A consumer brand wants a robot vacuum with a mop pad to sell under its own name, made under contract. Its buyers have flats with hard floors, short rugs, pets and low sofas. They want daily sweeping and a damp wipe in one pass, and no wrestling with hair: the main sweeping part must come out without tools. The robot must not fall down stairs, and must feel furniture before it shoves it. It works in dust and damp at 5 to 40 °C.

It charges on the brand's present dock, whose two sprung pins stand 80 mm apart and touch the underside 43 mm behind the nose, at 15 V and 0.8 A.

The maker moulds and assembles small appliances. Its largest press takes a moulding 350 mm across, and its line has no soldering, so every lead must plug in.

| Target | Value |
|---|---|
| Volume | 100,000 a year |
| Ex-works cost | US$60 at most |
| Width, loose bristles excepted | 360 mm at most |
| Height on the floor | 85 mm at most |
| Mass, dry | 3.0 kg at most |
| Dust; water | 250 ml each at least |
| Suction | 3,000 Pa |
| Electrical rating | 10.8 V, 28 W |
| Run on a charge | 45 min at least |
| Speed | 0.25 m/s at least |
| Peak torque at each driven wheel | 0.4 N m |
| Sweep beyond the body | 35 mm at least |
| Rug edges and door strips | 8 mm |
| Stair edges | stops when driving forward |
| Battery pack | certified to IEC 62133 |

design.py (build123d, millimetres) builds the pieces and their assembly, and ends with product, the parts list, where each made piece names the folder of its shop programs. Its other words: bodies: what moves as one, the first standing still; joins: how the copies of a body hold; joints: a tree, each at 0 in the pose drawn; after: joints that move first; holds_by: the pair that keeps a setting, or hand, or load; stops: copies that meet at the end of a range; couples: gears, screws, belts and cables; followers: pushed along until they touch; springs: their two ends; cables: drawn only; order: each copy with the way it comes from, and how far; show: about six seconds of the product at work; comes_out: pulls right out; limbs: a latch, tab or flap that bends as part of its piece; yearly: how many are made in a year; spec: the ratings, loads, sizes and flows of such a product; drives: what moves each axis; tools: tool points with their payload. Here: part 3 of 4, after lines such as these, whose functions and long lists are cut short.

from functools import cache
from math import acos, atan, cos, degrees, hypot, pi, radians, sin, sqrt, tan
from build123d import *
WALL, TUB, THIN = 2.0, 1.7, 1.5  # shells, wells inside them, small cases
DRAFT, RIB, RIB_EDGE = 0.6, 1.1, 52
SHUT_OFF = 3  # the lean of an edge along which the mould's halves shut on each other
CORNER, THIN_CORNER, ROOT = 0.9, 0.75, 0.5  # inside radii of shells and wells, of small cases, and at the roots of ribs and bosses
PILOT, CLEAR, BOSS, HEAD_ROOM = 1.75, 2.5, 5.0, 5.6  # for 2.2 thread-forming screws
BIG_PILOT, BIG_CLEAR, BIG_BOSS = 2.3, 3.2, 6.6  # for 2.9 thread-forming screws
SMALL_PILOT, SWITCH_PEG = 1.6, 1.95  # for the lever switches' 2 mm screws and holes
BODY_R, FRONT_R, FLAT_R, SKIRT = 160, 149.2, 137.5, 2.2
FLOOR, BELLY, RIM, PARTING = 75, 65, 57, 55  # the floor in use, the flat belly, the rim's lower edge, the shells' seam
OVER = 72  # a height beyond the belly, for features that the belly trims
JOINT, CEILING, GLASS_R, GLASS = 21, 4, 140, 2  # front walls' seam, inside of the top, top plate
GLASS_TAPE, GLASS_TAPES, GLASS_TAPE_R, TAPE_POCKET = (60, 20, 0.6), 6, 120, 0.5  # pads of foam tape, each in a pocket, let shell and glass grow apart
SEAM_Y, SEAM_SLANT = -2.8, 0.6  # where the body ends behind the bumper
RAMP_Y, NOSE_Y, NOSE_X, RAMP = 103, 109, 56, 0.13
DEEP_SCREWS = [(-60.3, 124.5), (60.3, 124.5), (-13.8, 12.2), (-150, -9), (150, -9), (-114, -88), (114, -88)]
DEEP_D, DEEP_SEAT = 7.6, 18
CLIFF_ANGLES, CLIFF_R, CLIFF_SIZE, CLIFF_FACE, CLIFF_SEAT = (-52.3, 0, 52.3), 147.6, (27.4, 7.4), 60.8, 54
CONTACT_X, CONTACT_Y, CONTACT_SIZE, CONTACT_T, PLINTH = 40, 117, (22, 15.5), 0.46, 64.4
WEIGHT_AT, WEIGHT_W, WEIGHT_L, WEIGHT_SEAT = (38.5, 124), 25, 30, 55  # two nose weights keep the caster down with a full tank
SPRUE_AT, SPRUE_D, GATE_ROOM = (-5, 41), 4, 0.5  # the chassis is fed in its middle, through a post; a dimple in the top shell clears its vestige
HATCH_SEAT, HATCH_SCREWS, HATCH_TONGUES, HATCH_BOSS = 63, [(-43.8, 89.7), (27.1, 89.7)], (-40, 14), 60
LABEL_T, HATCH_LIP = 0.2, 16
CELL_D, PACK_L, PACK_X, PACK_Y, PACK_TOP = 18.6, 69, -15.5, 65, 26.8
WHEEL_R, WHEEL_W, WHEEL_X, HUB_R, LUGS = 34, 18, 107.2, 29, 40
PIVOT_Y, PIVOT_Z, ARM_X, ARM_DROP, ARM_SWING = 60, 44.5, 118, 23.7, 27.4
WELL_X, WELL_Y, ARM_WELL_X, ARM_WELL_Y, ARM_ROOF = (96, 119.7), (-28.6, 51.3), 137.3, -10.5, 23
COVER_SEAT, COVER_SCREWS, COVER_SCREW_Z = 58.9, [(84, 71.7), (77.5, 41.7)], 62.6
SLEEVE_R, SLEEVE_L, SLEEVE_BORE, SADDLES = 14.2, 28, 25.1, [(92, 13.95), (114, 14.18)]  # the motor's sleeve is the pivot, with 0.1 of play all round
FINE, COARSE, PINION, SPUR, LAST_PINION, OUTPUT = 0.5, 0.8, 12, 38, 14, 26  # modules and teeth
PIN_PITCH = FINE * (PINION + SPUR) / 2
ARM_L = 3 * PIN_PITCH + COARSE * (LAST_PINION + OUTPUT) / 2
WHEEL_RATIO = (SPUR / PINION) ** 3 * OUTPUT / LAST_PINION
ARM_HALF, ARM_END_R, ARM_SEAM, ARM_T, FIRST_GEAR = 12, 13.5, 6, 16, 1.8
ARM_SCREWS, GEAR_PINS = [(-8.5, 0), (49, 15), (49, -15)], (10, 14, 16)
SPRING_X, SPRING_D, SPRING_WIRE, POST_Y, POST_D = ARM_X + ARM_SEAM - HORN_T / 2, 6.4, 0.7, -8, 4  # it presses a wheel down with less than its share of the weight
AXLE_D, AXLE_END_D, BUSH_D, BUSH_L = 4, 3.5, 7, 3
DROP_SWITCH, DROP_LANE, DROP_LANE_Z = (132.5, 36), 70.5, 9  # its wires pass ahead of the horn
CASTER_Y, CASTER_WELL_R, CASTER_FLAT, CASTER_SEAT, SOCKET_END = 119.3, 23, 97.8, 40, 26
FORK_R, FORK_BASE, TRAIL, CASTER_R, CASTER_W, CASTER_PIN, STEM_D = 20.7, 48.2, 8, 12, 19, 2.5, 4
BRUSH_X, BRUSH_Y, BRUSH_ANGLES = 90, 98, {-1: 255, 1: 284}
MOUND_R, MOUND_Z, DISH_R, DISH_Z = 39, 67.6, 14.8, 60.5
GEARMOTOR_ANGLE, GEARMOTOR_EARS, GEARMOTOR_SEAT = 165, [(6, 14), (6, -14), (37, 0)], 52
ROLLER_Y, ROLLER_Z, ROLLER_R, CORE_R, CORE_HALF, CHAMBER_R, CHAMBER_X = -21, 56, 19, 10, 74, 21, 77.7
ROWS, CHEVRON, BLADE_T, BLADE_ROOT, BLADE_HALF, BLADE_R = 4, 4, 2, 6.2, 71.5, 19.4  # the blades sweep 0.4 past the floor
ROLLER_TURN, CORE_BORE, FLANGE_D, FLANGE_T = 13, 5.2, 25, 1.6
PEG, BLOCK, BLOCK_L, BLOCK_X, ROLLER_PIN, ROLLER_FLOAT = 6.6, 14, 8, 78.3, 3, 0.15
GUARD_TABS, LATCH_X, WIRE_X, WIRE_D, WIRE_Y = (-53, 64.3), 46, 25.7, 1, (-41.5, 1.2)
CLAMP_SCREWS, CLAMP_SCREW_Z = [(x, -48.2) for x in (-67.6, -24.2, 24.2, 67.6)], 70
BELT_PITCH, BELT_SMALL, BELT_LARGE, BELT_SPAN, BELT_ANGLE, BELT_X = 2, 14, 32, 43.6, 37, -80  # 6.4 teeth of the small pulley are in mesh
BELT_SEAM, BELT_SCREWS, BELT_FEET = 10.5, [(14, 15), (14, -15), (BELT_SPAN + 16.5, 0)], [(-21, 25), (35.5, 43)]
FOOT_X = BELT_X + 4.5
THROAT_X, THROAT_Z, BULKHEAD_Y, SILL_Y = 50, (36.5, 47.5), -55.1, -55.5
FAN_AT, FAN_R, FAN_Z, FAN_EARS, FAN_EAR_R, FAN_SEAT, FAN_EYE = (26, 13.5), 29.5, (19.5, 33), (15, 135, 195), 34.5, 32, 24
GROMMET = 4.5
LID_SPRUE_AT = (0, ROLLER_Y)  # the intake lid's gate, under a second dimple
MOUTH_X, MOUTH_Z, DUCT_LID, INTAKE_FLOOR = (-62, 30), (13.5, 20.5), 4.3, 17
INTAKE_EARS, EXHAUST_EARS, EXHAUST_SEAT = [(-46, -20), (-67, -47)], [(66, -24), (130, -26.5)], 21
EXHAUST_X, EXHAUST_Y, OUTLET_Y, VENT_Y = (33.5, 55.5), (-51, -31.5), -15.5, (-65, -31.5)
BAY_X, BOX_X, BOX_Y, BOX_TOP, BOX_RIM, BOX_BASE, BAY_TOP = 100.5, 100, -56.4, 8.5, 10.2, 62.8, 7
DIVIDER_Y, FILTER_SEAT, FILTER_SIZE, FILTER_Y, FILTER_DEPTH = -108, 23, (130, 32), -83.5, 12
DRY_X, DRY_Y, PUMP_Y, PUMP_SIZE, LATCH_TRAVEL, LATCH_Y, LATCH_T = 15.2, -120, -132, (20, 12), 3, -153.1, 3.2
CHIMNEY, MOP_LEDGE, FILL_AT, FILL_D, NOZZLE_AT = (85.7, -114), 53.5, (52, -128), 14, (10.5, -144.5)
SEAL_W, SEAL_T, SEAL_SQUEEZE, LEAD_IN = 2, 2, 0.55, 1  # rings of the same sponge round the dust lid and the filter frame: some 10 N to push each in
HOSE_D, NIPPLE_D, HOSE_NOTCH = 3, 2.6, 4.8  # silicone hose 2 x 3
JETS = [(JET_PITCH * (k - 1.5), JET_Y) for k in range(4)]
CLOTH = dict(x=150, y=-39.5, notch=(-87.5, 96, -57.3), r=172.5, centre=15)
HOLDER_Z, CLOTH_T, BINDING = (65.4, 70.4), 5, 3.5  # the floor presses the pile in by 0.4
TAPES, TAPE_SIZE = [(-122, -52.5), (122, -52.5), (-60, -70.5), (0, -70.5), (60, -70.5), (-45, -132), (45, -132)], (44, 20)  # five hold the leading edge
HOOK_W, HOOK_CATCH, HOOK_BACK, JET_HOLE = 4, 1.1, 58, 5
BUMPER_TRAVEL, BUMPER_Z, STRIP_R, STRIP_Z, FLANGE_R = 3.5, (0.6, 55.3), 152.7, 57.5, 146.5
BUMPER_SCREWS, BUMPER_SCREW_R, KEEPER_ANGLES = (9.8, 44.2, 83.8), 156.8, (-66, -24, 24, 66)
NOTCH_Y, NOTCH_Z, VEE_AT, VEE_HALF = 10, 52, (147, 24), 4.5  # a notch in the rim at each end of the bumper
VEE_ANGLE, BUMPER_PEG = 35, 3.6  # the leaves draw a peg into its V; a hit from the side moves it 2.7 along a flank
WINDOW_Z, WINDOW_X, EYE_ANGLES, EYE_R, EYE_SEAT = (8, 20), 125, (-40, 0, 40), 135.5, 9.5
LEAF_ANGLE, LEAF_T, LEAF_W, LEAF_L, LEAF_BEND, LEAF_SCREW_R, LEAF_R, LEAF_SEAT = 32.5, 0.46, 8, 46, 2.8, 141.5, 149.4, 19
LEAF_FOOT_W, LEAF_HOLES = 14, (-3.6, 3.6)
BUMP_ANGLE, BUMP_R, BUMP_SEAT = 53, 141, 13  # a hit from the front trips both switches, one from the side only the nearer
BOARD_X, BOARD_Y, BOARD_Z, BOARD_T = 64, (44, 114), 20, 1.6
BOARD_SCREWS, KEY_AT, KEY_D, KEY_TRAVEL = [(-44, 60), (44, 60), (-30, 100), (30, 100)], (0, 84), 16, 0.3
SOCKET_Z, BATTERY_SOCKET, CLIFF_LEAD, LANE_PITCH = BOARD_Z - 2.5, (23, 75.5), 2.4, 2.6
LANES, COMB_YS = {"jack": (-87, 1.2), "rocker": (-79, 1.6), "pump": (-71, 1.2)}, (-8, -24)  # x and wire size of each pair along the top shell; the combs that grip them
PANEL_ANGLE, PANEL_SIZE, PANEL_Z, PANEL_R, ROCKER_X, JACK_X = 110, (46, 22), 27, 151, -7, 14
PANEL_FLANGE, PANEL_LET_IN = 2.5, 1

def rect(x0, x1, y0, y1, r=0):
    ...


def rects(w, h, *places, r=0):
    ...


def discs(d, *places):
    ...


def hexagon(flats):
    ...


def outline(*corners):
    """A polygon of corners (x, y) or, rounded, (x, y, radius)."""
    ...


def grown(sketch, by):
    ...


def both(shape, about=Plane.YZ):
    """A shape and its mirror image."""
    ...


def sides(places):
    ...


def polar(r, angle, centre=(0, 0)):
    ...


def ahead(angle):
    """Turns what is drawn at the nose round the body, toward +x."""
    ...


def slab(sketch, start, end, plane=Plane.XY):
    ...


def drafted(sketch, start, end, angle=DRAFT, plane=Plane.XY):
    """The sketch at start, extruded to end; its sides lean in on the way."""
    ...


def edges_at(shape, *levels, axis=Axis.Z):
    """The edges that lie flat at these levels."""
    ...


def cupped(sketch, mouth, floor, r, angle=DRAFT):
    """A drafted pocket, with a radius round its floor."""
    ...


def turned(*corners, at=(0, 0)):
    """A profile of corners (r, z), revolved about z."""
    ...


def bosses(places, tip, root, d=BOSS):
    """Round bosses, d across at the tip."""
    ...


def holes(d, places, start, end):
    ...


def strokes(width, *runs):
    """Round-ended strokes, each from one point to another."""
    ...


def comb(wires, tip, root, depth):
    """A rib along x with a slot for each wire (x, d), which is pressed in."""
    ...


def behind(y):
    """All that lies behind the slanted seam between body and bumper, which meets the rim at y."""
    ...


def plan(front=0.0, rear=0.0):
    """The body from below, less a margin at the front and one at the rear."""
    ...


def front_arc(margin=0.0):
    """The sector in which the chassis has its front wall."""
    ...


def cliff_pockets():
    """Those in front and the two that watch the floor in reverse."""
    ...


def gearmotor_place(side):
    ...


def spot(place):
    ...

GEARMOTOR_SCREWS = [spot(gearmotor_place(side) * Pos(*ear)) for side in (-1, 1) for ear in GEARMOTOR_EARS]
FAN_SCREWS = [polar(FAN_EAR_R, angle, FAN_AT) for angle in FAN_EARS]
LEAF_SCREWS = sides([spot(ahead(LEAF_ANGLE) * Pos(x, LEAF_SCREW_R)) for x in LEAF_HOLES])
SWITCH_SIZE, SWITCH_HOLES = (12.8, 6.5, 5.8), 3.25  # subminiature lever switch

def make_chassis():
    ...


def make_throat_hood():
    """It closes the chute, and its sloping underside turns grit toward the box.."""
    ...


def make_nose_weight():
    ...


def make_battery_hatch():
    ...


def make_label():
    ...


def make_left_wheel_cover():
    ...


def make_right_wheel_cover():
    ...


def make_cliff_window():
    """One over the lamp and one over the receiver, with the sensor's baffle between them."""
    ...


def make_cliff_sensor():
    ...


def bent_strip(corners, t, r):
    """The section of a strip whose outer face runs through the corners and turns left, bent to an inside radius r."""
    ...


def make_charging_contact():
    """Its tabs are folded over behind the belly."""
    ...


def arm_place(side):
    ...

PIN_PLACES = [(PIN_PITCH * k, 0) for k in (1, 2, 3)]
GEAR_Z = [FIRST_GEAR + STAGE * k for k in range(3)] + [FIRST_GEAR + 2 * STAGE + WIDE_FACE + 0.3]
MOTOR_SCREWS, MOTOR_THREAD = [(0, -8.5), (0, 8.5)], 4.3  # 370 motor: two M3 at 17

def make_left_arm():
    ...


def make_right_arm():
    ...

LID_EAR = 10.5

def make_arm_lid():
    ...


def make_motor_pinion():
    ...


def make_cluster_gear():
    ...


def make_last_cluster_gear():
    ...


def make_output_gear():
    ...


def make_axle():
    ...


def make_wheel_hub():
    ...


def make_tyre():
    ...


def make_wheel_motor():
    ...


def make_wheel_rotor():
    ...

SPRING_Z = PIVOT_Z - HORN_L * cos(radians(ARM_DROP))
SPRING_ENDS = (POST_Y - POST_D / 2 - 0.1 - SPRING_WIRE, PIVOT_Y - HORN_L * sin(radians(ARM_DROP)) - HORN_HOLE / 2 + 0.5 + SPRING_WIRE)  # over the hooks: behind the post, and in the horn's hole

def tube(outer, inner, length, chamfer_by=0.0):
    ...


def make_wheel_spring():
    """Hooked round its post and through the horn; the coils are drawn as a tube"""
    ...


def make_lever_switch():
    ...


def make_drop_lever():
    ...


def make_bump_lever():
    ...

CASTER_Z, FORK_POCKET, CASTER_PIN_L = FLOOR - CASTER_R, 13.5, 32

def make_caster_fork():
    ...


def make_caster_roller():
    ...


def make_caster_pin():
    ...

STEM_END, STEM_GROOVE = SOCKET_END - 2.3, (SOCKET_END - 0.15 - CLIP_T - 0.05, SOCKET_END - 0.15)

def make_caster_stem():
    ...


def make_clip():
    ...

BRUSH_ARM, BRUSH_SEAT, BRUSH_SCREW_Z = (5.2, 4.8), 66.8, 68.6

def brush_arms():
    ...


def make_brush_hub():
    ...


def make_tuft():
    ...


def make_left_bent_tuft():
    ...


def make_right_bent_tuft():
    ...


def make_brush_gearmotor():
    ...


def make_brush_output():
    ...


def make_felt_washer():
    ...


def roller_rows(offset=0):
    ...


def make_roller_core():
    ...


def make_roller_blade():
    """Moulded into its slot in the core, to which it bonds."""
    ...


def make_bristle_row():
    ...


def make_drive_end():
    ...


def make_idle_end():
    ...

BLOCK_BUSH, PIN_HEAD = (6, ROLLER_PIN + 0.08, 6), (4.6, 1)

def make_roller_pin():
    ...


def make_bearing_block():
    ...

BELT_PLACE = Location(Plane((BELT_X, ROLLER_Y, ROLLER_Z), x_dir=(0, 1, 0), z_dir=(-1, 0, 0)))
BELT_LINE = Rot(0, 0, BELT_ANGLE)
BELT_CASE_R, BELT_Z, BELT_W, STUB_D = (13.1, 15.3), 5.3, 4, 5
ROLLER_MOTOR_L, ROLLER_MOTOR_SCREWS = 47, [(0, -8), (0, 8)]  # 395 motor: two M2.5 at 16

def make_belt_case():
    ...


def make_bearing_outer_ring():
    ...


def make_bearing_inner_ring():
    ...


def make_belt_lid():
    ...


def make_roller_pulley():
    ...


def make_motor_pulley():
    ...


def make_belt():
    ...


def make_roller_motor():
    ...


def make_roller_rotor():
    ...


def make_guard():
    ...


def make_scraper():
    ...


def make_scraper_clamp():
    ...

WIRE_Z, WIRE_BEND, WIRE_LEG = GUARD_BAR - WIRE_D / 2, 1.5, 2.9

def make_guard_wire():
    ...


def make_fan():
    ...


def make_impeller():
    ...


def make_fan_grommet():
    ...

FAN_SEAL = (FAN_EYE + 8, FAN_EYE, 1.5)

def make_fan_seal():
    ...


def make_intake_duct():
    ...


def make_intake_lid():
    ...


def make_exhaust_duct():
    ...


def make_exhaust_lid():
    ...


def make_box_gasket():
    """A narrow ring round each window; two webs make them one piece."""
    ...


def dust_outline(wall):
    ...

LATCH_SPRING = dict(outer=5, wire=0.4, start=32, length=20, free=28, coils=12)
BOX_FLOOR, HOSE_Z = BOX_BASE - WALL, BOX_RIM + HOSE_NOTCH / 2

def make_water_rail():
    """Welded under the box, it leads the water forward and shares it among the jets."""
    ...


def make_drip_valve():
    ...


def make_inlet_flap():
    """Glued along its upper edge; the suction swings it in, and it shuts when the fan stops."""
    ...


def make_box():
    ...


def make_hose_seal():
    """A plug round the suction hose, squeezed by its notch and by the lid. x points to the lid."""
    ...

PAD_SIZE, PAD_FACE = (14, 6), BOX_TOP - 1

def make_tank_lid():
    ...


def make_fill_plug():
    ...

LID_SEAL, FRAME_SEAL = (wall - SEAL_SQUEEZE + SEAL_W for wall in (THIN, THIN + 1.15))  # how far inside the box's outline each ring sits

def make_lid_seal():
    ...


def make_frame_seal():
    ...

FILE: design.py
def seal_rim(inside, z):
    return drafted(dust_outline(inside) - dust_outline(inside + 1.2), z, z + LEAD_IN + SEAL_T)


def make_dust_lid():
    grip_x = (MOUTH_X[1] + FILTER_SIZE[0] / 2) / 2
    with BuildPart() as lid:
        add([slab(rect(-BOX_X, BOX_X, DIVIDER_Y + 0.3, BOX_Y, 3), BOX_TOP, BOX_RIM), seal_rim(LID_SEAL, BOX_RIM)])
        add(drafted(rects(1.6, 38, *sides([(FILTER_SIZE[0] / 2 - 0.4, FILTER_Y)])), BOX_RIM, FILTER_SEAT - THIN - 0.2))  # they hold the filter and its frame down
        add(drafted(rects(26.5, 23, (grip_x, FILTER_Y), r=3.5), BOX_RIM, BOX_RIM + 6))
        fillet(lid.faces().filter_by_position(Axis.Z, BOX_RIM - 0.01, BOX_RIM + 0.01).sort_by(SortBy.AREA)[-1].edges(), THIN_CORNER)
        add(cupped(rects(11, 20, (grip_x - 6.25, FILTER_Y), (grip_x + 6.25, FILTER_Y), r=2), BOX_TOP, BOX_TOP + 6.2, THIN_CORNER), mode=Mode.SUBTRACT)  # finger and thumb lift it here
    return lid.part


def filter_pocket(grow=0.0):
    return rects(FILTER_SIZE[0] + 2 * grow, FILTER_SIZE[1] + 2 * grow, (0, FILTER_Y), r=2 + grow)


FILTER_BASE, FOAM_T = FILTER_SEAT + FILTER_DEPTH - 3, 2


def make_filter_frame():
    top = FILTER_SEAT - THIN
    with BuildPart() as frame:
        add([slab(dust_outline(THIN + 0.3), top, FILTER_SEAT), drafted(filter_pocket(THIN), FILTER_SEAT, FILTER_BASE + THIN), seal_rim(FRAME_SEAL, FILTER_SEAT)])
        add(drafted(rects(16, 1.3, *sides([(81, FILTER_Y)])), top, top - 9))  # tabs to pull it out by
        fillet([edge for edge in edges_at(frame, top, FILTER_SEAT) if abs(edge.center().X) < 90 and abs(edge.center().Y - FILTER_Y) < FILTER_SIZE[1] / 2 + 2], THIN_CORNER)
        add(drafted(filter_pocket(), top, FILTER_BASE), mode=Mode.SUBTRACT)
        add(slab(rects(14, FILTER_SIZE[1] - 4, *[(16 * k - 56, FILTER_Y) for k in range(8)], r=1), top, 40), mode=Mode.SUBTRACT)
    return frame.part


def make_filter_foam():
    with BuildPart() as foam:
        extrude(filter_pocket(-0.15), amount=FOAM_T)
    return foam.part


def make_pleated_filter():
    height, pleats, length = FILTER_BASE - FOAM_T - FILTER_SEAT + THIN, 20, FILTER_SIZE[0] - 4
    zigzag = [(length * (k / (2 * pleats) - 0.5), (height - 1.6) * (k % 2)) for k in range(2 * pleats + 1)]
    with BuildPart() as element:
        add(drafted(filter_pocket(0.03), height, 0) - slab(rects(length - 0.2, FILTER_SIZE[1] - 3, (0, FILTER_Y)), -1, 20))
        add(slab(outline(*zigzag, *[(x, z + 1.5) for x, z in zigzag[::-1]]), -FILTER_Y - FILTER_SIZE[1] / 2 + 1, -FILTER_Y + FILTER_SIZE[1] / 2 - 1, Plane.XZ))
    return element.part


def make_box_latch():
    """Lies flat: y is the robot's z, z points to the rear."""
    t, low = LATCH_T, LATCH_SPRING["start"]
    with BuildPart() as latch:
        add(drafted(rect(0.6 - DRY_X, DRY_X - 0.6, BOX_RIM, low, 1), t, 0))
        add(slab(outline((CEILING + 0.6, t), (CEILING + 0.6, t + 0.8), (BOX_RIM + 1, t + 0.8), (BOX_RIM + 1, 0), (BAY_TOP + 0.8, 0)), -5, 5, Plane.YZ) & (drafted(rect(-5, 5, 0, 20), t, 0) + slab(rect(-5, 5, 0, 20), t, 5)))
        add([slab(rect(-9.6, 9.6, 13, 30, 2), t, t + 3), slab(rect(-1.5, 1.5, low - 1, low + 5, 0.7), 0, 2)])
        add(drafted(rect(-7.8, 7.8, 14.6, 27, 1.5), t + 3, THIN, 2), mode=Mode.SUBTRACT)
    return latch.part


def make_latch_spring():
    return tube(LATCH_SPRING["outer"], LATCH_SPRING["outer"] - 2 * LATCH_SPRING["wire"], LATCH_SPRING["length"])


PUMP_H = 34


def make_pump():
    w, d = PUMP_SIZE
    with BuildPart() as pump:
        add([drafted(rects(w, d, r=1), 0, -8, -DRAFT), slab(rects(w - 1, d, r=5), -22, -8), slab(rects(w, d + 1, r=2), -PUMP_H, -22), holes(NIPPLE_D, [(-5, 0), (5, 0)], -PUMP_H - 4, -PUMP_H)])
    return pump.part


def make_pump_pads():
    with BuildPart() as pads:
        add([slab(rects(*PAD_SIZE), BOX_TOP, BOX_RIM + 1), drafted(grown(rects(*PAD_SIZE), 1.5), BOX_TOP, PAD_FACE, 55)])  # the flange is a ramp for the pins
    return pads.part


def make_pump_pins():
    with BuildPart() as pins:
        add(slab(rects(*PAD_SIZE), CEILING, CEILING + 2.6))
        add([turned((0, CEILING), (0.9, CEILING), (0.9, PAD_FACE, 0.8), (0, PAD_FACE), at=(x, 0)) for x in (-3.5, 3.5)])  # pressed in by half their stroke
    return pins.part


# Mop
def mop_outline(inset=0.0, front=CLOTH["y"], notch=CLOTH["notch"]):
    x, (left, right, back) = CLOTH["x"] - inset, notch
    ears = outline((-x, -200), (x, -200), (x, front - inset, 9 - inset), (right + inset, front - inset, 5.5 - inset), (right + inset, back - inset, 1.5 + inset),
                   (left - inset, back - inset, 1.5 + inset), (left - inset, front - inset, 5.5 - inset), (-x, front - inset, 9 - inset))
    with BuildSketch() as shape:
        add(ears & discs(2 * (CLOTH["r"] - inset), (0, CLOTH["centre"])))
        fillet(shape.vertices().group_by(Axis.Y)[0], 16 - inset)
    return shape.sketch


def holder_outline(wall=0.0):
    left, right, back = CLOTH["notch"]
    return mop_outline(2 + wall, CLOTH["y"] + 3.8, (left + 4.5, right - 4.8, back + 1.2))


def hook_taper():
    """A hook and the pin that forms its barb widen together toward the plate."""
    x, y = CHIMNEY
    return drafted(rect(x - 5, x + 2, y - HOOK_W / 2, y + HOOK_W / 2), MOP_LEDGE - 5, FLOOR, -SHUT_OFF)


def barb_windows():
    return Part(both((hook_taper() & slab(rect(CHIMNEY[0] + 0.4, BODY_R, -BODY_R, 0), MOP_LEDGE - 1, FLOOR)).solid()))


def make_mop_holder():
    low, face = HOLDER_Z
    plate, (x, y) = face - 2.2, CHIMNEY
    # Each hook gives 1.1 under 5 N
    tip = (x + 0.5 + HOOK_CATCH, MOP_LEDGE - HOOK_CATCH / tan(radians(HOOK_BACK)))
    hook = outline((x - 1.6, plate), (x + 0.4, plate), (x + 0.4, MOP_LEDGE), (x + 0.5, MOP_LEDGE), tip, (x + 0.1, MOP_LEDGE - 4.5), (x - 0.9, MOP_LEDGE - 4.5))
    with BuildPart() as holder:
        add(drafted(holder_outline(), low, face))
        add(drafted(holder_outline(THIN), low, plate), mode=Mode.SUBTRACT)
        add(slab(rects(2 * BODY_R, 1.3, (0, -80), (0, -104), (0, -135)) & holder_outline(1), low + 0.3, plate))
        add(drafted(rects(1.3, 16, *sides([(76, -70), (76, -119), (25, -139)])), plate, BOX_BASE))  # they bear on the box
        add(both(slab(hook, -y - 4, -y + 4, Plane.XZ) & hook_taper()))
        add([barb_windows() & slab(discs(2 * BODY_R), low, FLOOR), slab(rects(TAPE_SIZE[0] + 0.4, TAPE_SIZE[1] + 0.4, *TAPES, r=2), face - 1, FLOOR), holes(JET_HOLE, JETS, low, FLOOR)], mode=Mode.SUBTRACT)
    return holder.part


def make_tape():
    with BuildPart() as tape:
        extrude(rects(*TAPE_SIZE, r=2), amount=0.5)
    return tape.part


def make_cloth():
    with BuildPart() as cloth:
        extrude(mop_outline(BINDING), amount=CLOTH_T)
    return cloth.part


def make_binding():
    with BuildPart() as binding:
        extrude(mop_outline() - mop_outline(BINDING), amount=CLOTH_T)
        chamfer(binding.faces().sort_by(Axis.Z)[-1].outer_wire().edges(), 1.2)
    return binding.part


# Top shell
def bump_places():
    return [ahead(side * BUMP_ANGLE) * Pos(0, BUMP_R) for side in (1, -1)]


def shell_notches():
    """All that opens toward the chassis: the front below the joint, the bay, and ways for eyes, levers and leaves."""
    opening = lambda sketch, z: drafted(sketch, z, JOINT + 1, -SHUT_OFF)
    through = lambda x0, x1: rect(x0, x1, FRONT_R - 3.5, FRONT_R + 3)
    return [drafted(front_arc(0.2), PARTING + 1, JOINT), drafted(rect(-BAY_X, BAY_X, -BODY_R - 40, -110), BAY_TOP, OVER, -DRAFT),
            *[ahead(angle) * opening(through(-9.2, 9.2), EYE_SEAT - 0.2) for angle in EYE_ANGLES],
            *both(ahead(BUMP_ANGLE) * opening(through(-10.5, 7.5), BUMP_SEAT - 0.3)),
            *both(ahead(LEAF_ANGLE) * opening(through(-LEAF_FOOT_W / 2 - 0.5, LEAF_FOOT_W / 2 + 0.5), LEAF_SEAT - LEAF_T - 0.6))]


def panel_place():
    return ahead(-PANEL_ANGLE) * Pos(0, PANEL_R, PANEL_Z) * Rot(-90, 0, 0)


def panel_window():
    w, h = PANEL_SIZE
    front, rear = ((panel_place() * Pos(x, 0, out)).position.Y for x, out in ((w / 2 + 0.1, 4.7), (-w / 2 - 0.1, 7.2)))
    return slab(rect(rear, front, PANEL_Z - h / 2 - 0.05, PANEL_Z + h / 2 + 0.05, 3), -BODY_R - 40, 25 - BODY_R, Plane.YZ)


def shell_skin(inset):
    return drafted(discs(2 * (BODY_R - inset)), PARTING, 0)


def panel_recess():
    """The panel's flange lies in it, flush with the shell."""
    w, h = (size / 2 + PANEL_FLANGE + 0.1 for size in PANEL_SIZE)
    front, rear = ((panel_place() * Pos(x, 0, out)).position.Y for x, out in ((w, 5.5), (-w, 6.8)))
    return slab(rect(rear, front, PANEL_Z - h, PANEL_Z + h, 3 + PANEL_FLANGE), -BODY_R - 40, 25 - BODY_R, Plane.YZ) - shell_skin(PANEL_LET_IN)


def vents():
    return slab(rects(2.6, 18, *[(sum(VENT_Y) / 2 + 4.6 * k, sum(FAN_Z) / 2 + 1) for k in range(-3, 4)], r=1.2), BODY_R - 19, BODY_R + 40, Plane.YZ)


EYE_SCREWS = [polar(EYE_R, 90 - angle) for angle in EYE_ANGLES]
BUMP_SCREWS, BUMP_PEGS = (sides([spot(bump_places()[0] * Pos(way * SWITCH_HOLES, 0))]) for way in (1, -1))


def glass_tape_places():
    return [ahead(360 / GLASS_TAPES * k) * Pos(0, GLASS_TAPE_R) for k in range(GLASS_TAPES)]


def shell_blank():
    seat = DEEP_SEAT - TUB
    free_standing = [at for at in DEEP_SCREWS if hypot(*at) < BODY_R - 12]
    with BuildPart() as shell:
        add(drafted(plan(), PARTING, 0) & (slab(discs(2 * BODY_R + 2), 2.6, OVER) + turned((0, 0), (BODY_R - 3, 0), (BODY_R, 3), (0, 3))))
        add(drafted(plan(SKIRT, SKIRT), PARTING, CEILING), mode=Mode.SUBTRACT)
        add(slab((discs(2 * (BODY_R - 4)) & behind(SEAM_Y - 4)) - discs(2 * (GLASS_R + 2.2)), WALL, CEILING + 1), mode=Mode.SUBTRACT)
        add(slab(discs(2 * BODY_R) - discs(2 * (FLANGE_R - BUMPER_TRAVEL - 0.3)) - behind(SEAM_Y - 0.7), -1, BUMPER_Z[0] + WALL), mode=Mode.SUBTRACT)
        add(holes(2 * GLASS_R + 0.4, [(0, 0)], -1, GLASS), mode=Mode.SUBTRACT)
        add([place * drafted(rects(GLASS_TAPE[0] + 2, GLASS_TAPE[1] + 2, r=1), GLASS, GLASS + TAPE_POCKET) for place in glass_tape_places()], mode=Mode.SUBTRACT)
        add([bosses(DEEP_SCREWS, seat, WALL, BIG_BOSS), bosses(EYE_SCREWS, EYE_SEAT, CEILING), bosses(BUMP_SCREWS + BUMP_PEGS, BUMP_SEAT, CEILING, 4.5), holes(SWITCH_PEG, BUMP_PEGS, BUMP_SEAT, BUMP_SEAT + 2.9)])
        add([ahead(angle) * drafted(rects(RIB, 3, *sides([(9.75, EYE_R + 6)])), CEILING, EYE_SEAT + 3) for angle in EYE_ANGLES])  # they aim the eyes
        add(drafted(rects(11.4, RIB, *free_standing) + rects(RIB, 11.4, *free_standing[2:]), seat - 3, WALL, -DRAFT))  # gussets; the two at the nose leave the bumper its travel
        add(drafted(rects(1.4, 52, (-85, -86), (85, -86)), CEILING, BOX_TOP - 0.3))  # they guide the box
        add(slab(rects(PAD_SIZE[0] + 2.6, PAD_SIZE[1] + 2.6, (0, PUMP_Y), r=1) - rects(PAD_SIZE[0] + 0.2, PAD_SIZE[1] + 0.2, (0, PUMP_Y)) - rects(10, 6, (0, PUMP_Y + 3)), CEILING, CEILING + 2.5))
        wires = [(x + way * LANE_PITCH / 2, d) for x, d in LANES.values() for way in (-1, 1)]
        add([Pos(0, y) * comb(wires, CEILING + 3.5, CEILING, 3.2) for y in COMB_YS] + [Pos(0, BOX_Y - 5) * comb(wires[-2:], CEILING + 3.5, CEILING, 3.2)])
        add(shell_notches(), mode=Mode.SUBTRACT)
        add(drafted(rects(8, 1, *sides([WEIGHT_AT])) + rects(1, 8, *sides([WEIGHT_AT])), WEIGHT_SEAT - WEIGHT_L - 0.3, CEILING, -DRAFT))  # they keep the nose weights down
        add([panel_window(), panel_recess(), vents(), holes(KEY_D + 0.8, [KEY_AT], 0, CEILING + 1)], mode=Mode.SUBTRACT)
        add(drafted(discs(SPRUE_D + 3, SPRUE_AT, LID_SPRUE_AT), CEILING, CEILING - GATE_ROOM, 45), mode=Mode.SUBTRACT)
        add([holes(BIG_PILOT, DEEP_SCREWS, seat - 9.5, seat), holes(PILOT, EYE_SCREWS, EYE_SEAT - 5.8, EYE_SEAT), holes(SMALL_PILOT, BUMP_SCREWS, BUMP_SEAT - 7, BUMP_SEAT)], mode=Mode.SUBTRACT)
    return shell.part


GATE_HOLE = 6


def make_top_shell():
    with BuildPart() as shell:
        add(shell_blank())
        add(holes(GATE_HOLE, [(0, 0)], 0, CEILING + 1), mode=Mode.SUBTRACT)  # where the sprue is drilled out, under the glass
    return shell.part


def make_top_plate():
    with BuildPart() as plate:
        extrude(discs(2 * GLASS_R - 0.8) - discs(KEY_D + 1, KEY_AT), amount=GLASS)
    return plate.part


def make_glass_tape():
    with BuildPart() as tape:  # as the glass squeezes it
        extrude(rects(*GLASS_TAPE[:2]), amount=TAPE_POCKET)
    return tape.part


KEY_SWITCH, KEY_SWITCH_H, KEY_FLANGE = (6, 3.6, 3.5), 7, CEILING + 0.5  # tact switch: across, high, plunger; its height in all


def make_start_key():
    r, foot, seat = KEY_D / 2, BOARD_Z - KEY_SWITCH[1] - KEY_TRAVEL - 0.4, BOARD_Z - KEY_SWITCH_H
    with BuildPart() as key:  # it rides on the plunger, clear of shell and switch, and leads the lamp's light
        add(turned((0, 0.4), (r - 0.05, 0.4, 0.6), (r, KEY_FLANGE), (r + 2, KEY_FLANGE), (r + 2, KEY_FLANGE + 1.2), (r - 1.5, KEY_FLANGE + 1.2), (r - 1.55, 2), (3, 2), (2.85, foot),
                   (KEY_SWITCH[2] / 2 - 0.01, foot), (KEY_SWITCH[2] / 2 - 0.01, seat), (1.3, seat), (1.2, 2), (0, 2)))
    return key.part


def make_key_switch():
    across, high, plunger = KEY_SWITCH
    with BuildPart() as switch:
        add(slab(rects(across, across), -high, 0) - holes(plunger + 0.1, [(0, 0)], -high, -1))
    return switch.part


def make_key_plunger():
    across, high, plunger = KEY_SWITCH
    with BuildPart() as button:
        add(holes(plunger, [(0, 0)], -KEY_SWITCH_H, -1 - KEY_TRAVEL - 0.1))
    return button.part


PANEL_T = 1.6


def panel_flange():
    return slab(rects(*(size + 2 * PANEL_FLANGE for size in PANEL_SIZE), r=3 + PANEL_FLANGE), -20, 30)

def make_switch_panel():
    w, h = PANEL_SIZE
    skin = lambda inset: panel_place().inverse() * shell_skin(inset)
    with BuildPart() as panel:
        add([drafted(rects(w, h, r=3), 12, -PANEL_T), panel_flange() - skin(PANEL_LET_IN)])
        add(skin(0), mode=Mode.INTERSECT)
        add(drafted(rects(w - 3.4, h - 3.4, r=1.5), 0, 12, -DRAFT), mode=Mode.SUBTRACT)
        add([slab(rects(19.2, 12.9, (ROCKER_X, 0)), -2, 1), holes(8.2, [(JACK_X, 0)], -2, 1)], mode=Mode.SUBTRACT)  # the rocker's cut-out; socket M8
    return panel.part


def make_rocker():
    with BuildPart() as rocker:
        add([slab(rects(19, 12.7), -11, 0), slab(rects(21, 15), 0, 2), slab(rects(0.8, 4.8, (-3.5, 0), (3.5, 0)), -17.1, -11)])
        add(slab(outline((-8.3, 2), (8.3, 2), (8.3, 5.1), (0, 3.1), (-8.3, 2.6)), -5, 5, Plane.XZ))
    return rocker.part


def make_socket():
    with BuildPart() as socket:  # 5.5 x 2.1 barrel
        add(turned((0, -13), (3.25, -13), (3.25, -8), (4, -8), (4, 0), (5, 0), (5, 2), (2.85, 2), (2.85, -7), (1, -7), (1, 0.5), (0, 0.5)))
    return socket.part


def make_socket_nut():
    with BuildPart() as nut:
        extrude(hexagon(13) - discs(8), amount=4)
    return nut.part


def make_eye():
    with BuildPart() as eye:  # an infrared lamp, its receiver and the dock's
        add([slab(rect(-9, 9, 4, 10.5), 0, 8.5), slab(rect(-3, 3, -3, 6, 2.9) - discs(CLEAR), 0, 1.6)])
        add([slab(discs(3.4, (x, 4.2)), -12.7, -10.5, Plane.XZ) for x in (-5.5, 0, 5.5)])
    return eye.part


# Bumper
BUMPER_HOLES = sides([polar(BUMPER_SCREW_R, 90 - angle) for angle in BUMPER_SCREWS])
STRIP_SCREW_Z = BUMPER_Z[1] + 1.2


def bumper_plan():
    return discs(2 * BODY_R) - behind(SEAM_Y + BUMPER_TRAVEL)


def bumper_skin(inset):
    return drafted(discs(2 * (BODY_R - inset)), BUMPER_Z[1], -1)


def window_blank(end_gap=0.0, gap=0.0):
    return drafted(rect(end_gap - WINDOW_X, WINDOW_X - end_gap, 60, BODY_R + 40), WINDOW_Z[1] - gap, WINDOW_Z[0] + gap, SHUT_OFF)


def window_recess():
    return window_blank() - bumper_skin(1.2)


def eye_holes():
    places = [(BODY_R * sin(radians(angle)), sum(WINDOW_Z) / 2) for angle in EYE_ANGLES]
    return slab(rects(19, 8, *places, r=2), -BODY_R - 40, -60, Plane.XZ) - bumper_skin(SKIRT + 2)


def make_bumper():
    top, edge = BUMPER_Z
    with BuildPart() as bumper:
        add(drafted(bumper_plan(), edge, top))
        add([cupped(discs(2 * (BODY_R - SKIRT)), edge, top + 1.8, SKIRT / 2), holes(2 * FLANGE_R, [(0, 0)], -1, 5)], mode=Mode.SUBTRACT)
        add(bosses(BUMPER_HOLES, edge, top + 1, 4.4))
        add(bumper_skin(0) & (slab(discs(2 * BODY_R + 2), top + 2.4, OVER) + turned((0, top), (BODY_R - 2.4, top), (BODY_R + 0.4, top + 2.8), (0, top + 2.8))), mode=Mode.INTERSECT)
        add([window_recess(), eye_holes(), holes(PILOT, BUMPER_HOLES, edge - 6.5, edge)], mode=Mode.SUBTRACT)
    return bumper.part


def make_bumper_window():
    with BuildPart() as window:
        add(bumper_skin(0) - bumper_skin(1.2))
        add(window_blank(0.15, 0.1), mode=Mode.INTERSECT)
    return window.part


def make_bumper_strip():
    edge = BUMPER_Z[1]
    ring = lambda top: turned((STRIP_R, edge), (BODY_R, edge), (BODY_R, top - 1), (BODY_R - 1.2, top), (STRIP_R, top))
    with BuildPart() as strip:
        add([ring(STRIP_Z), ring(STRIP_Z + 0.7) & slab(rect(-NOSE_X - 1, NOSE_X + 1, 0, BODY_R + 5), STRIP_Z - 1, OVER)])
        add(slab(behind(SEAM_Y + BUMPER_TRAVEL), 50, OVER), mode=Mode.SUBTRACT)
        peg = (VEE_AT[0], VEE_AT[1] - BUMPER_PEG / 2 / cos(radians(VEE_ANGLE)))
        add([*both(slab(strokes(BUMPER_PEG, (peg, polar(8.5, -VEE_ANGLE, peg))), edge, STRIP_Z - 0.4)), holes(BUMPER_PEG, sides([peg]), NOTCH_Z + 0.5, edge)])
        add([ahead(angle) * slab(rect(-half, half, 140, BODY_R, 3) & discs(2 * (FRONT_R + 4.6 + BUMPER_TRAVEL)), 50, OVER) for angle, half in zip(CLIFF_ANGLES, (18.5, 17, 18.5))], mode=Mode.SUBTRACT)
        add([holes(4.6, BUMPER_HOLES, STRIP_SCREW_Z, OVER), holes(CLEAR, BUMPER_HOLES, 50, OVER)], mode=Mode.SUBTRACT)
    return strip.part


LEAF_FOOT, LEAF_NECK, LEAF_TIP, LEAF_TIP_ANGLE = 12, 5, 6, 35
LEAF_ROOT, LEAF_LIFT, LEAF_FREE = 10, 2, 6  # where the blade is bent outward, by how many degrees as it sits, and by how many more when it is free
LEAF_CREST = polar(LEAF_T, 90 + LEAF_LIFT, polar(LEAF_L - LEAF_ROOT, LEAF_LIFT, (LEAF_ROOT, 0)))


def leaf(side):
    """The foot lies on z = 0, y points outward, and the blade runs toward the nose.."""
    root = bent_strip([(-LEAF_FOOT_W / 2, 0), (LEAF_ROOT, 0), polar(LEAF_L / 2, LEAF_LIFT, (LEAF_ROOT, 0))], LEAF_T, LEAF_BEND)
    end = bent_strip([polar(LEAF_TIP, LEAF_LIFT - LEAF_TIP_ANGLE, LEAF_CREST), LEAF_CREST, polar(-LEAF_L / 2, LEAF_LIFT, LEAF_CREST)], LEAF_T, LEAF_BEND)
    with BuildPart() as spring:
        add(slab(bent_strip([(-LEAF_FOOT, -LEAF_T), (LEAF_T, -LEAF_T), (LEAF_T, LEAF_NECK + 1)], LEAF_T, LEAF_BEND), -LEAF_FOOT_W / 2, LEAF_FOOT_W / 2, Plane.YZ))
        add(slab(root + end, LEAF_NECK, LEAF_NECK + LEAF_W))
        add(holes(CLEAR, [(x, LEAF_SCREW_R - LEAF_R) for x in LEAF_HOLES], -1, 1), mode=Mode.SUBTRACT)
        if side > 0:
            mirror(about=Plane.YZ, mode=Mode.REPLACE)
    return spring.part


def make_left_leaf():
    return leaf(1)


def make_right_leaf():
    return leaf(-1)


# Board, battery and standard parts
BOARD_CENTRE = sum(BOARD_Y) / 2


def make_main_board():
    """Its parts stand on +z, which faces the top shell.."""
    with BuildPart() as board:
        extrude(rects(2 * BOARD_X, BOARD_Y[1] - BOARD_Y[0], r=3) - discs(2.7, *[(x, y - BOARD_CENTRE) for x, y in BOARD_SCREWS]), amount=BOARD_T)
    return board.part


PACK_H = CELL_D * (1 + cos(radians(30)))


def make_battery():
    r = CELL_D / 2
    with BuildPart() as pack:
        with BuildSketch(Plane.YZ):
            Polygon((0, r), (r, PACK_H - r), (-r, PACK_H - r), align=None)
            offset(amount=r)
        extrude(amount=PACK_L / 2, both=True)
        fillet(edges_at(pack, -PACK_L / 2, PACK_L / 2, axis=Axis.X), 1)
    return pack.part


BATTERY_PAD = (56, 28, 2)


def make_battery_pad():
    with BuildPart() as pad:
        extrude(rects(*BATTERY_PAD[:2], r=3), amount=BATTERY_PAD[2])
    return pad.part


def pan_screw(d, length, head, height, point):
    with BuildPart() as screw:
        add(turned((0, -length), (d * (0.1 if point > 1 else 0.38), -length), (d / 2, point - length), (d / 2, 0), (head / 2, 0), (head / 2, height * 0.55), (head * 0.33, height), (0, height)))
        add(drafted(rects(head * 0.55, d * 0.22) + rects(d * 0.22, head * 0.55), height + 0.1, height * 0.3, 5), mode=Mode.SUBTRACT)
    return screw.part


def dowel(d, length):
    with BuildPart() as pin:
        add(holes(d, [(0, 0)], 0, length))
        chamfer(pin.edges().filter_by(GeomType.CIRCLE), d / 10)
    return pin.part


# Where the copies stand. Of each pair, copy 1 is the left one (+x) and copy 2 the right.
SIDES = {"left": 1, "right": -1}
FLIP = Rot(180, 0, 0)
ARMS = [arm_place(side) for side in SIDES.values()]
GEARMOTORS = [gearmotor_place(side) for side in SIDES.values()]
BRUSHES = [Location((side * BRUSH_X, BRUSH_Y, 0), (0, 0, BRUSH_ANGLES[side])) for side in SIDES.values()]
CASTER = Pos(0, CASTER_Y, 0)
ROLLER = Location((0, ROLLER_Y, ROLLER_Z), (ROLLER_TURN, 0, 0))
BELT_MOTOR = BELT_PLACE * BELT_LINE * Pos(BELT_SPAN, 0)
FAN = Pos(*FAN_AT, 0)
BOARD = Location((0, BOARD_CENTRE, BOARD_Z + BOARD_T), (0, 180, 0))
SWITCH_T = SWITCH_SIZE[2]
DROP_Z = ARM_ROOF - TUB - 0.5
DROP_SWITCHES = [Pos(DROP_SWITCH[0], DROP_SWITCH[1], DROP_Z - SWITCH_T), Location((-DROP_SWITCH[0], DROP_SWITCH[1], DROP_Z), (0, 180, 0))]
BUMP_SWITCHES = [bump_places()[0] * Pos(0, 0, BUMP_SEAT), bump_places()[1] * Location((0, 0, BUMP_SEAT + SWITCH_T), (0, 180, 0))]
LEAVES = [ahead(side * LEAF_ANGLE) * Pos(0, LEAF_R, LEAF_SEAT) for side in SIDES.values()]
PANEL = panel_place()
FLAP_PLACE = Location((0, BOX_Y - THIN - 1 + BOX_RIM * tan(radians(DRAFT)), 0), (90 + DRAFT, 0, 0))


def from_belly(places, z):
    return [Pos(x, y, z) for x, y in places]


def from_top(places, z):
    return [Pos(x, y, z) * FLIP for x, y in places]


SCREWS = {
    "Short screw": {
        "hatch": from_belly(HATCH_SCREWS, HATCH_BOSS + THIN),
        "strip": from_belly(BUMPER_HOLES, STRIP_SCREW_Z),
        "left brush": from_belly([spot(BRUSHES[0])], BRUSH_SCREW_Z),
        "right brush": from_belly([spot(BRUSHES[1])], BRUSH_SCREW_Z),
        "eyes": from_belly(EYE_SCREWS, EYE_SEAT + 1.6),
        "gearmotors": from_top(GEARMOTOR_SCREWS, GEARMOTOR_SEAT - 2),
        "board": from_top(BOARD_SCREWS, BOARD_Z),
        "intake": from_top(INTAKE_EARS, INTAKE_FLOOR),
        "exhaust": from_top(EXHAUST_EARS, EXHAUST_SEAT - THIN),
        "leaves": from_top(LEAF_SCREWS, LEAF_SEAT - LEAF_T),
        "belt feet": [place for y, z in BELT_FEET for place in from_top([(FOOT_X, y)], z - WALL)],
        "belt lid": [BELT_PLACE * BELT_LINE * Pos(x, y, BELT_SEAM + THIN) for x, y in BELT_SCREWS],
        **{f"{name} nose": [arm * Pos(*ARM_SCREWS[0], ARM_SEAM + THIN)] for name, arm in zip(SIDES, ARMS)}},
    "Long screw": {
        "covers": from_belly(sides(COVER_SCREWS), COVER_SCREW_Z),
        "fan": from_top(FAN_SCREWS, FAN_SEAT - GROMMET),
        **{f"{name} ears": [arm * Pos(x, y, LID_EAR) for x, y in ARM_SCREWS[1:]] for name, arm in zip(SIDES, ARMS)}},
    "Switch screw": {
        "drop switches": from_top(sides([(DROP_SWITCH[0] + SWITCH_HOLES, DROP_SWITCH[1])]), DROP_Z - SWITCH_T),
        "bump switches": from_belly(BUMP_SCREWS, BUMP_SEAT + SWITCH_T)},
    "Clamp screw": {"clamp": from_belly(CLAMP_SCREWS, CLAMP_SCREW_Z)},
    "Shell screw": {"shell": from_belly(DEEP_SCREWS, DEEP_SEAT)},
    "Wheel motor screw": {f"{name} motor": [arm * Pos(x, y, THIN) for x, y in MOTOR_SCREWS] for name, arm in zip(SIDES, ARMS)},
    "Roller motor screw": {"roller motor": [BELT_MOTOR * Pos(x, y, THIN) for x, y in ROLLER_MOTOR_SCREWS]}}


def placed(places, piece):
    return [place * piece for place in places]


def screw_places(piece):
    return [place for places in SCREWS[piece].values() for place in places]


def screws(*uses):
    """The names of the screws that serve these uses."""
    return [f"{piece}-{k}" for piece, kinds in SCREWS.items() for k, use in enumerate((use for use, places in kinds.items() for _ in places), 1) if use in uses]


def on_arms(*places):
    return [arm * place for arm in ARMS for place in places]


if __name__ == "__main__":
    wheel = Pos(ARM_L, 0, WHEEL_X - ARM_X)
    motors = [ARMS[0], ARMS[1] * Rot(0, 0, 180)]
    tape = make_tape()
    lever_switch = make_lever_switch()
    assembly = Compound(children=[
        Location() * make_chassis(),  # Chassis-1
        Location() * make_top_shell(),  # Top shell-1
        Location() * make_top_plate(),  # Top plate-1
        *placed([place * Pos(0, 0, GLASS) for place in glass_tape_places()], make_glass_tape()),  # Glass tape
        Location() * make_battery_hatch(),  # Battery hatch-1
        Pos(0, 0, BELLY - LABEL_T - 0.1) * make_label(),  # Label-1
        Location() * make_left_wheel_cover(),  # Left wheel cover-1
        Location() * make_right_wheel_cover(),  # Right wheel cover-1
        *placed(from_belly(sides([(CONTACT_X, CONTACT_Y)]), PLINTH), make_charging_contact()),  # Charging contact
        *placed(from_belly(sides([WEIGHT_AT]), WEIGHT_SEAT - WEIGHT_L), make_nose_weight()),  # Nose weight
        Location() * make_throat_hood(),  # Throat hood-1
        *placed([place * Location((0, 0, CLIFF_SEAT), (0, 0, turn)) for place in cliff_pockets() for turn in (0, 180)], make_cliff_window()),  # Cliff window
        *placed([place * Pos(0, 0, CLIFF_SEAT) for place in cliff_pockets()], make_cliff_sensor()),  # Cliff sensor
        ARMS[0] * make_left_arm(),  # Left arm-1
        ARMS[1] * make_right_arm(),  # Right arm-1
        *placed(ARMS, make_arm_lid()),  # Arm lid
        *placed(motors, make_wheel_motor()),  # Wheel motor
        *placed(motors, make_wheel_rotor()),  # Wheel rotor
        *placed(on_arms(Pos(0, 0, FIRST_GEAR - 0.2)), make_motor_pinion()),  # Motor pinion
        *placed(on_arms(*[Pos(*PIN_PLACES[k], GEAR_Z[k]) for k in (0, 1)]), make_cluster_gear()),  # Cluster gear
        *placed(on_arms(Pos(*PIN_PLACES[2], GEAR_Z[2])), make_last_cluster_gear()),  # Last cluster gear
        *placed(on_arms(Pos(ARM_L, 0, GEAR_Z[3])), make_output_gear()),  # Output gear
        *placed(on_arms(Pos(*PIN_PLACES[0])), dowel(2, GEAR_PINS[0])),  # First gear pin
        *placed(on_arms(Pos(*PIN_PLACES[1])), dowel(2, GEAR_PINS[1])),  # Second gear pin
        *placed(on_arms(Pos(*PIN_PLACES[2])), dowel(2, GEAR_PINS[2])),  # Third gear pin
        *placed(on_arms(Pos(ARM_L, 0)), make_axle()),  # Axle
        *placed(on_arms(Pos(ARM_L, 0, -1), Pos(ARM_L, 0, ARM_T - 1 - BUSH_L)), tube(BUSH_D, AXLE_D + 0.06, BUSH_L, 0.2)),  # Axle bush
        *placed(on_arms(wheel), make_wheel_hub()),  # Wheel hub
        *placed(on_arms(wheel), make_tyre()),  # Tyre
        *placed([Location((side * SPRING_X, SPRING_ENDS[0], SPRING_Z), (-90, 0, 0)) for side in SIDES.values()], make_wheel_spring()),  # Wheel spring
        *placed(DROP_SWITCHES + BUMP_SWITCHES, lever_switch),  # Lever switch
        *placed(DROP_SWITCHES, make_drop_lever()),  # Drop lever
        *placed(BUMP_SWITCHES, make_bump_lever()),  # Bump lever
        CASTER * make_caster_fork(),  # Caster fork-1
        CASTER * make_caster_stem(),  # Caster stem-1
        CASTER * Pos(0, 0, STEM_GROOVE[0] + 0.03) * Rot(0, 0, -90) * make_clip(),  # Caster clip-1
        CASTER * Location((-TRAIL, 0, CASTER_Z), (90, 0, 0)) * make_caster_roller(),  # Caster roller-1
        CASTER * Location((-TRAIL, CASTER_PIN_L / 2, CASTER_Z), (90, 0, 0)) * make_caster_pin(),  # Caster pin-1
        *placed(GEARMOTORS, make_brush_gearmotor()),  # Brush gearmotor
        *placed([place * Pos(0, 0, GEARMOTOR_SEAT) for place in BRUSHES], make_brush_output()),  # Brush output
        *placed([place * Pos(0, 0, DISH_Z) for place in BRUSHES], make_felt_washer()),  # Felt washer
        *placed(BRUSHES, make_brush_hub()),  # Brush hub
        *placed([place * arm for place in BRUSHES for arm in brush_arms()[1:]], make_tuft()),  # Tuft
        BRUSHES[0] * make_left_bent_tuft(),  # Left bent tuft-1
        BRUSHES[1] * make_right_bent_tuft(),  # Right bent tuft-1
        ROLLER * make_roller_core(),  # Roller core-1
        *placed([ROLLER * row for row in roller_rows()], make_roller_blade()),  # Roller blade
        *placed([ROLLER * row for row in roller_rows(180 / ROWS)], make_bristle_row()),  # Bristle row
        ROLLER * Location((-CORE_HALF, 0, 0), (0, -90, 0)) * make_drive_end(),  # Drive end-1
        ROLLER * Location((CORE_HALF, 0, 0), (0, 90, 0)) * make_idle_end(),  # Idle end-1
        ROLLER * Location((CORE_HALF - 4, 0, 0), (0, 90, 0)) * make_roller_pin(),  # Roller pin-1
        Location((BLOCK_X, ROLLER_Y, ROLLER_Z), (0, 90, 0)) * make_bearing_block(),  # Bearing block-1
        Location((BLOCK_X, ROLLER_Y, ROLLER_Z), (0, 90, 0)) * tube(*BLOCK_BUSH, 0.2),  # Block bush-1
        BELT_PLACE * make_belt_case(),  # Belt case-1
        BELT_PLACE * Pos(0, 0, BELT_SEAM) * make_belt_lid(),  # Belt lid-1
        BELT_PLACE * make_bearing_outer_ring(),  # Bearing outer ring-1
        BELT_PLACE * make_bearing_inner_ring(),  # Bearing inner ring-1
        BELT_PLACE * Rot(0, 0, -ROLLER_TURN) * make_roller_pulley(),  # Roller pulley-1
        BELT_MOTOR * make_motor_pulley(),  # Motor pulley-1
        BELT_PLACE * BELT_LINE * Pos(0, 0, BELT_Z) * make_belt(),  # Belt-1
        BELT_MOTOR * make_roller_motor(),  # Roller motor-1
        BELT_MOTOR * make_roller_rotor(),  # Roller rotor-1
        Location() * make_guard(),  # Guard-1
        Location() * make_scraper(),  # Scraper-1
        Location() * make_scraper_clamp(),  # Scraper clamp-1
        *placed(from_belly(sides([(WIRE_X, 0)]), WIRE_Z), make_guard_wire()),  # Guard wire
        FAN * make_fan(),  # Fan-1
        FAN * make_impeller(),  # Impeller-1
        *placed(from_belly(FAN_SCREWS, FAN_SEAT - GROMMET), make_fan_grommet()),  # Fan grommet
        FAN * Pos(0, 0, FAN_Z[0] - FAN_SEAL[2]) * make_fan_seal(),  # Fan seal-1
        Location() * make_intake_duct(),  # Intake duct-1
        Location() * make_intake_lid(),  # Intake lid-1
        Location() * make_exhaust_duct(),  # Exhaust duct-1
        Location() * make_exhaust_lid(),  # Exhaust lid-1
        Location((0, BULKHEAD_Y + OVER * tan(radians(DRAFT)), 0), (90 + DRAFT, 0, 0)) * make_box_gasket(),  # Box gasket-1
        Location() * make_box(),  # Box-1
        Location() * make_tank_lid(),  # Tank lid-1
        Location() * make_dust_lid(),  # Dust lid-1
        Pos(0, 0, BOX_RIM + LEAD_IN) * make_lid_seal(),  # Lid seal-1
        Pos(0, 0, FILTER_SEAT + LEAD_IN) * make_frame_seal(),  # Frame seal-1
        FLAP_PLACE * make_inlet_flap(),  # Inlet flap-1
        Location() * make_water_rail(),  # Water rail-1
        Pos(*NOZZLE_AT, 0) * make_drip_valve(),  # Drip valve-1
        Location((DRY_X + 1.35, PUMP_Y, HOSE_Z), (0, 90, 0)) * make_hose_seal(),  # Hose seal-1
        Pos(*FILL_AT, 0) * make_fill_plug(),  # Fill plug-1
        Location() * make_filter_frame(),  # Filter frame-1
        Pos(0, 0, FILTER_BASE - FOAM_T) * make_filter_foam(),  # Filter foam-1
        Location((0, 0, FILTER_BASE - FOAM_T), (0, 180, 0)) * make_pleated_filter(),  # Pleated filter-1
        Location((0, LATCH_Y, 0), (90, 0, 0)) * make_box_latch(),  # Box latch-1
        Pos(0, LATCH_Y - 1, LATCH_SPRING["start"]) * make_latch_spring(),  # Latch spring-1
        Pos(0, PUMP_Y, BOX_FLOOR) * make_pump(),  # Pump-1
        Pos(0, PUMP_Y, 0) * make_pump_pads(),  # Pump pads-1
        Pos(0, PUMP_Y, 0) * make_pump_pins(),  # Pump pins-1
        Location() * make_mop_holder(),  # Mop holder-1
        *placed(from_belly(TAPES, HOLDER_Z[1] - 1), tape),  # Hook tape
        *placed(from_belly(TAPES, HOLDER_Z[1] - 0.5), tape),  # Loop tape
        Pos(0, 0, HOLDER_Z[1]) * make_cloth(),  # Cloth-1
        Pos(0, 0, HOLDER_Z[1]) * make_binding(),  # Binding-1
        Location() * make_bumper(),  # Bumper-1
        Location() * make_bumper_window(),  # Bumper window-1
        Location() * make_bumper_strip(),  # Bumper strip-1
        LEAVES[0] * make_left_leaf(),  # Left leaf-1
        LEAVES[1] * make_right_leaf(),  # Right leaf-1
        *placed([ahead(angle) * Pos(0, EYE_R, EYE_SEAT) for angle in EYE_ANGLES], make_eye()),  # Eye
        BOARD * make_main_board(),  # Main board-1
        Pos(*KEY_AT, BOARD_Z) * make_key_switch(),  # Key switch-1
        Pos(*KEY_AT, BOARD_Z) * make_key_plunger(),  # Key plunger-1
        Pos(*KEY_AT, 0) * make_start_key(),  # Start key-1
        PANEL * make_switch_panel(),  # Switch panel-1
        PANEL * Pos(ROCKER_X, 0) * make_rocker(),  # Rocker-1
        PANEL * Pos(JACK_X, 0) * make_socket(),  # Socket-1
        PANEL * Pos(JACK_X, 0, -PANEL_T - 4) * make_socket_nut(),  # Socket nut-1
        Pos(PACK_X, PACK_Y, PACK_TOP) * make_battery(),  # Battery-1
        Pos(PACK_X, PACK_Y, HATCH_SEAT - BATTERY_PAD[2]) * make_battery_pad(),  # Battery pad-1
        *placed(screw_places("Short screw"), pan_screw(2.2, 6.5, 4.2, 1.8, 1.76)),  # Short screw
        *placed(screw_places("Long screw"), pan_screw(2.2, 9.5, 4.2, 1.8, 1.76)),  # Long screw
        *placed(screw_places("Switch screw"), pan_screw(2, 12, 3.8, 1.7, 1.6)),  # Switch screw
        *placed(screw_places("Clamp screw"), pan_screw(2.2, 6.5, 4.2, 1.8, 1.76)),  # Clamp screw
        *placed(screw_places("Shell screw"), pan_screw(2.9, 9.5, 5.5, 2.4, 2.32)),  # Shell screw
        *placed(screw_places("Wheel motor screw"), pan_screw(3, 5, 5.6, 2.4, 0.36)),  # Wheel motor screw
        *placed(screw_places("Roller motor screw"), pan_screw(2.5, 4, 5, 2.1, 0.3)),  # Roller motor screw
    ])

UP, DOWN, FRONT, REAR, X = [0, 0, 1], [0, 0, -1], [0, 1, 0], [0, -1, 0], [1, 0, 0]
GRAPHITE, BLACK, GREY, WHITE = "#4c4f5a plastic", "#1b1b20 plastic", "#a3a6ab plastic", "#ecebe4 plastic"
ABS, POM = "ABS", "acetal (POM)"
WHEEL_PEAK = 0.4  # N m: 17 mN m an ampere at the bridge's limit of 0.6 A, less the idle current, through gears that pass 75 %


def made(material, finish, *names, **words):
    return {name: {"folder": name.lower().replace(" ", "_"), "material": material, "finish": finish, **words} for name in names}


def bought(name, material, finish, grams, **words):
    return {"bought": name, "material": material, "finish": finish, "grams": grams, **words}


def copies(name, count, first=1):
    return [f"{name}-{k}" for k in range(first, first + count)]


def put(names, way=None, travel=40, **words):
    return {"put": [names] if isinstance(names, str) else names, **({"from": list(way), "travel": travel} if way else {}), **words}


def group(name, *steps):
    return {"group": name, "steps": list(steps)}


def hinge(name, on, at, axis, **words):
    return {"name": name, "type": "hinge", "on": on, "moves": name, "at": list(at), "axis": axis, **words}


def tapped(d, pitch, places, depth):
    return [{"male": False, "d": d, "pitch": pitch, "from": [x, y, 0], "to": [x, y, -depth]} for x, y in places]


def wheel_module(name, k):
    """Bodies, joins, joints, gearing and assembly of one side."""
    side, arm, place = SIDES[name], f"{name.title()} arm-1", ARMS[k - 1]
    out, inward = [side, 0, 0], [-side, 0, 0]
    one = lambda piece: f"{piece}-{k}"
    first, second = copies("Cluster gear", 2, 2 * k - 1)
    inner_bush, outer_bush = copies("Axle bush", 2, 2 * k - 1)
    pins = [one(f"{nth} gear pin") for nth in ("First", "Second", "Third")]
    train = [("wheel", one("Output gear"), ARM_L), ("gear 3", one("Last cluster gear"), 3 * PIN_PITCH), ("gear 2", second, 2 * PIN_PITCH), ("gear 1", first, PIN_PITCH), ("rotor", one("Motor pinion"), 0)]
    ratios = [OUTPUT / LAST_PINION] + 3 * [SPUR / PINION]
    return {
        "bodies": {f"{name} arm": [arm, one("Arm lid"), one("Wheel motor"), inner_bush, outer_bush, *pins, *screws(f"{name} nose", f"{name} ears", f"{name} motor")],
                   f"{name} wheel": [one("Axle"), one("Output gear"), one("Wheel hub"), one("Tyre")], f"{name} gear 3": [one("Last cluster gear")],
                   f"{name} gear 2": [second], f"{name} gear 1": [first], f"{name} rotor": [one("Wheel rotor"), one("Motor pinion")]},
        "joins": [*[[piece, arm, "press"] for piece in (inner_bush, *pins)], [outer_bush, one("Arm lid"), "press"], [one("Motor pinion"), one("Wheel rotor"), "press"],  # arm and lid hold both ends of each pin
                  [one("Output gear"), one("Axle"), "press"], [one("Wheel hub"), one("Axle"), "press"], [one("Tyre"), one("Wheel hub"), "overmould"]],
        "joints": [hinge(f"{name} arm", "frame", (side * (ARM_X - SLEEVE_L / 2), PIVOT_Y, PIVOT_Z), X, range=[0, ARM_SWING]),
                   *[hinge(f"{name} {part}", f"{name} arm", (place * Pos(x, 0, ARM_SEAM)).position, X) for part, _, x in train]],
        "stops": [{"joint": f"{name} arm", "at": at, "between": [arm, "Chassis-1"]} for at in (0, ARM_SWING)],
        "couples": [{"follows": f"{name} {b[0]}", "drive": f"{name} {a[0]}", "ratio": -ratio, "between": [b[1], a[1]]} for a, b, ratio in zip(train, train[1:], ratios)],
        "springs": [{"copy": one("Wheel spring"), "from": ["frame", [side * SPRING_X, SPRING_ENDS[0], SPRING_Z]], "to": [f"{name} arm", [side * SPRING_X, SPRING_ENDS[1], SPRING_Z]]}],
        "drives": [{"joint": f"{name} wheel", "by": [one("Wheel motor"), one("Wheel rotor")], "rated": round(0.0025 * WHEEL_RATIO * 0.75, 2), "peak": WHEEL_PEAK, "speed": int(5000 * 6 / WHEEL_RATIO)}],
        "order": [group(f"{name} axle", put(one("Axle")), put(one("Output gear"), out, 20)),
                  group(f"{name} lid", put(one("Arm lid")), put(outer_bush, inward, 15)),
                  group(f"{name} wheel", put(one("Wheel hub")), put(one("Tyre"), inward, 25)),  # the tyre is moulded on
                  group(f"{name} module", put(arm), put([inner_bush, *pins], out, 20), put([one("Wheel motor"), one("Wheel rotor")], inward), put(screws(f"{name} motor"), out, 15),
                        put(one("Motor pinion"), out, 10), put(first, out, 20), put(second, out, 20), put(one("Last cluster gear"), out, 20), put(f"@{name} axle", out),
                        put(f"@{name} lid", out, 20), put(screws(f"{name} nose", f"{name} ears"), out, 20), put(f"@{name} wheel", inward, 50)),
                  put(f"@{name} module", UP, 80, turn={"at": [0, PIVOT_Y, PIVOT_Z], "axis": X, "angle": ARM_DROP - 2})]}
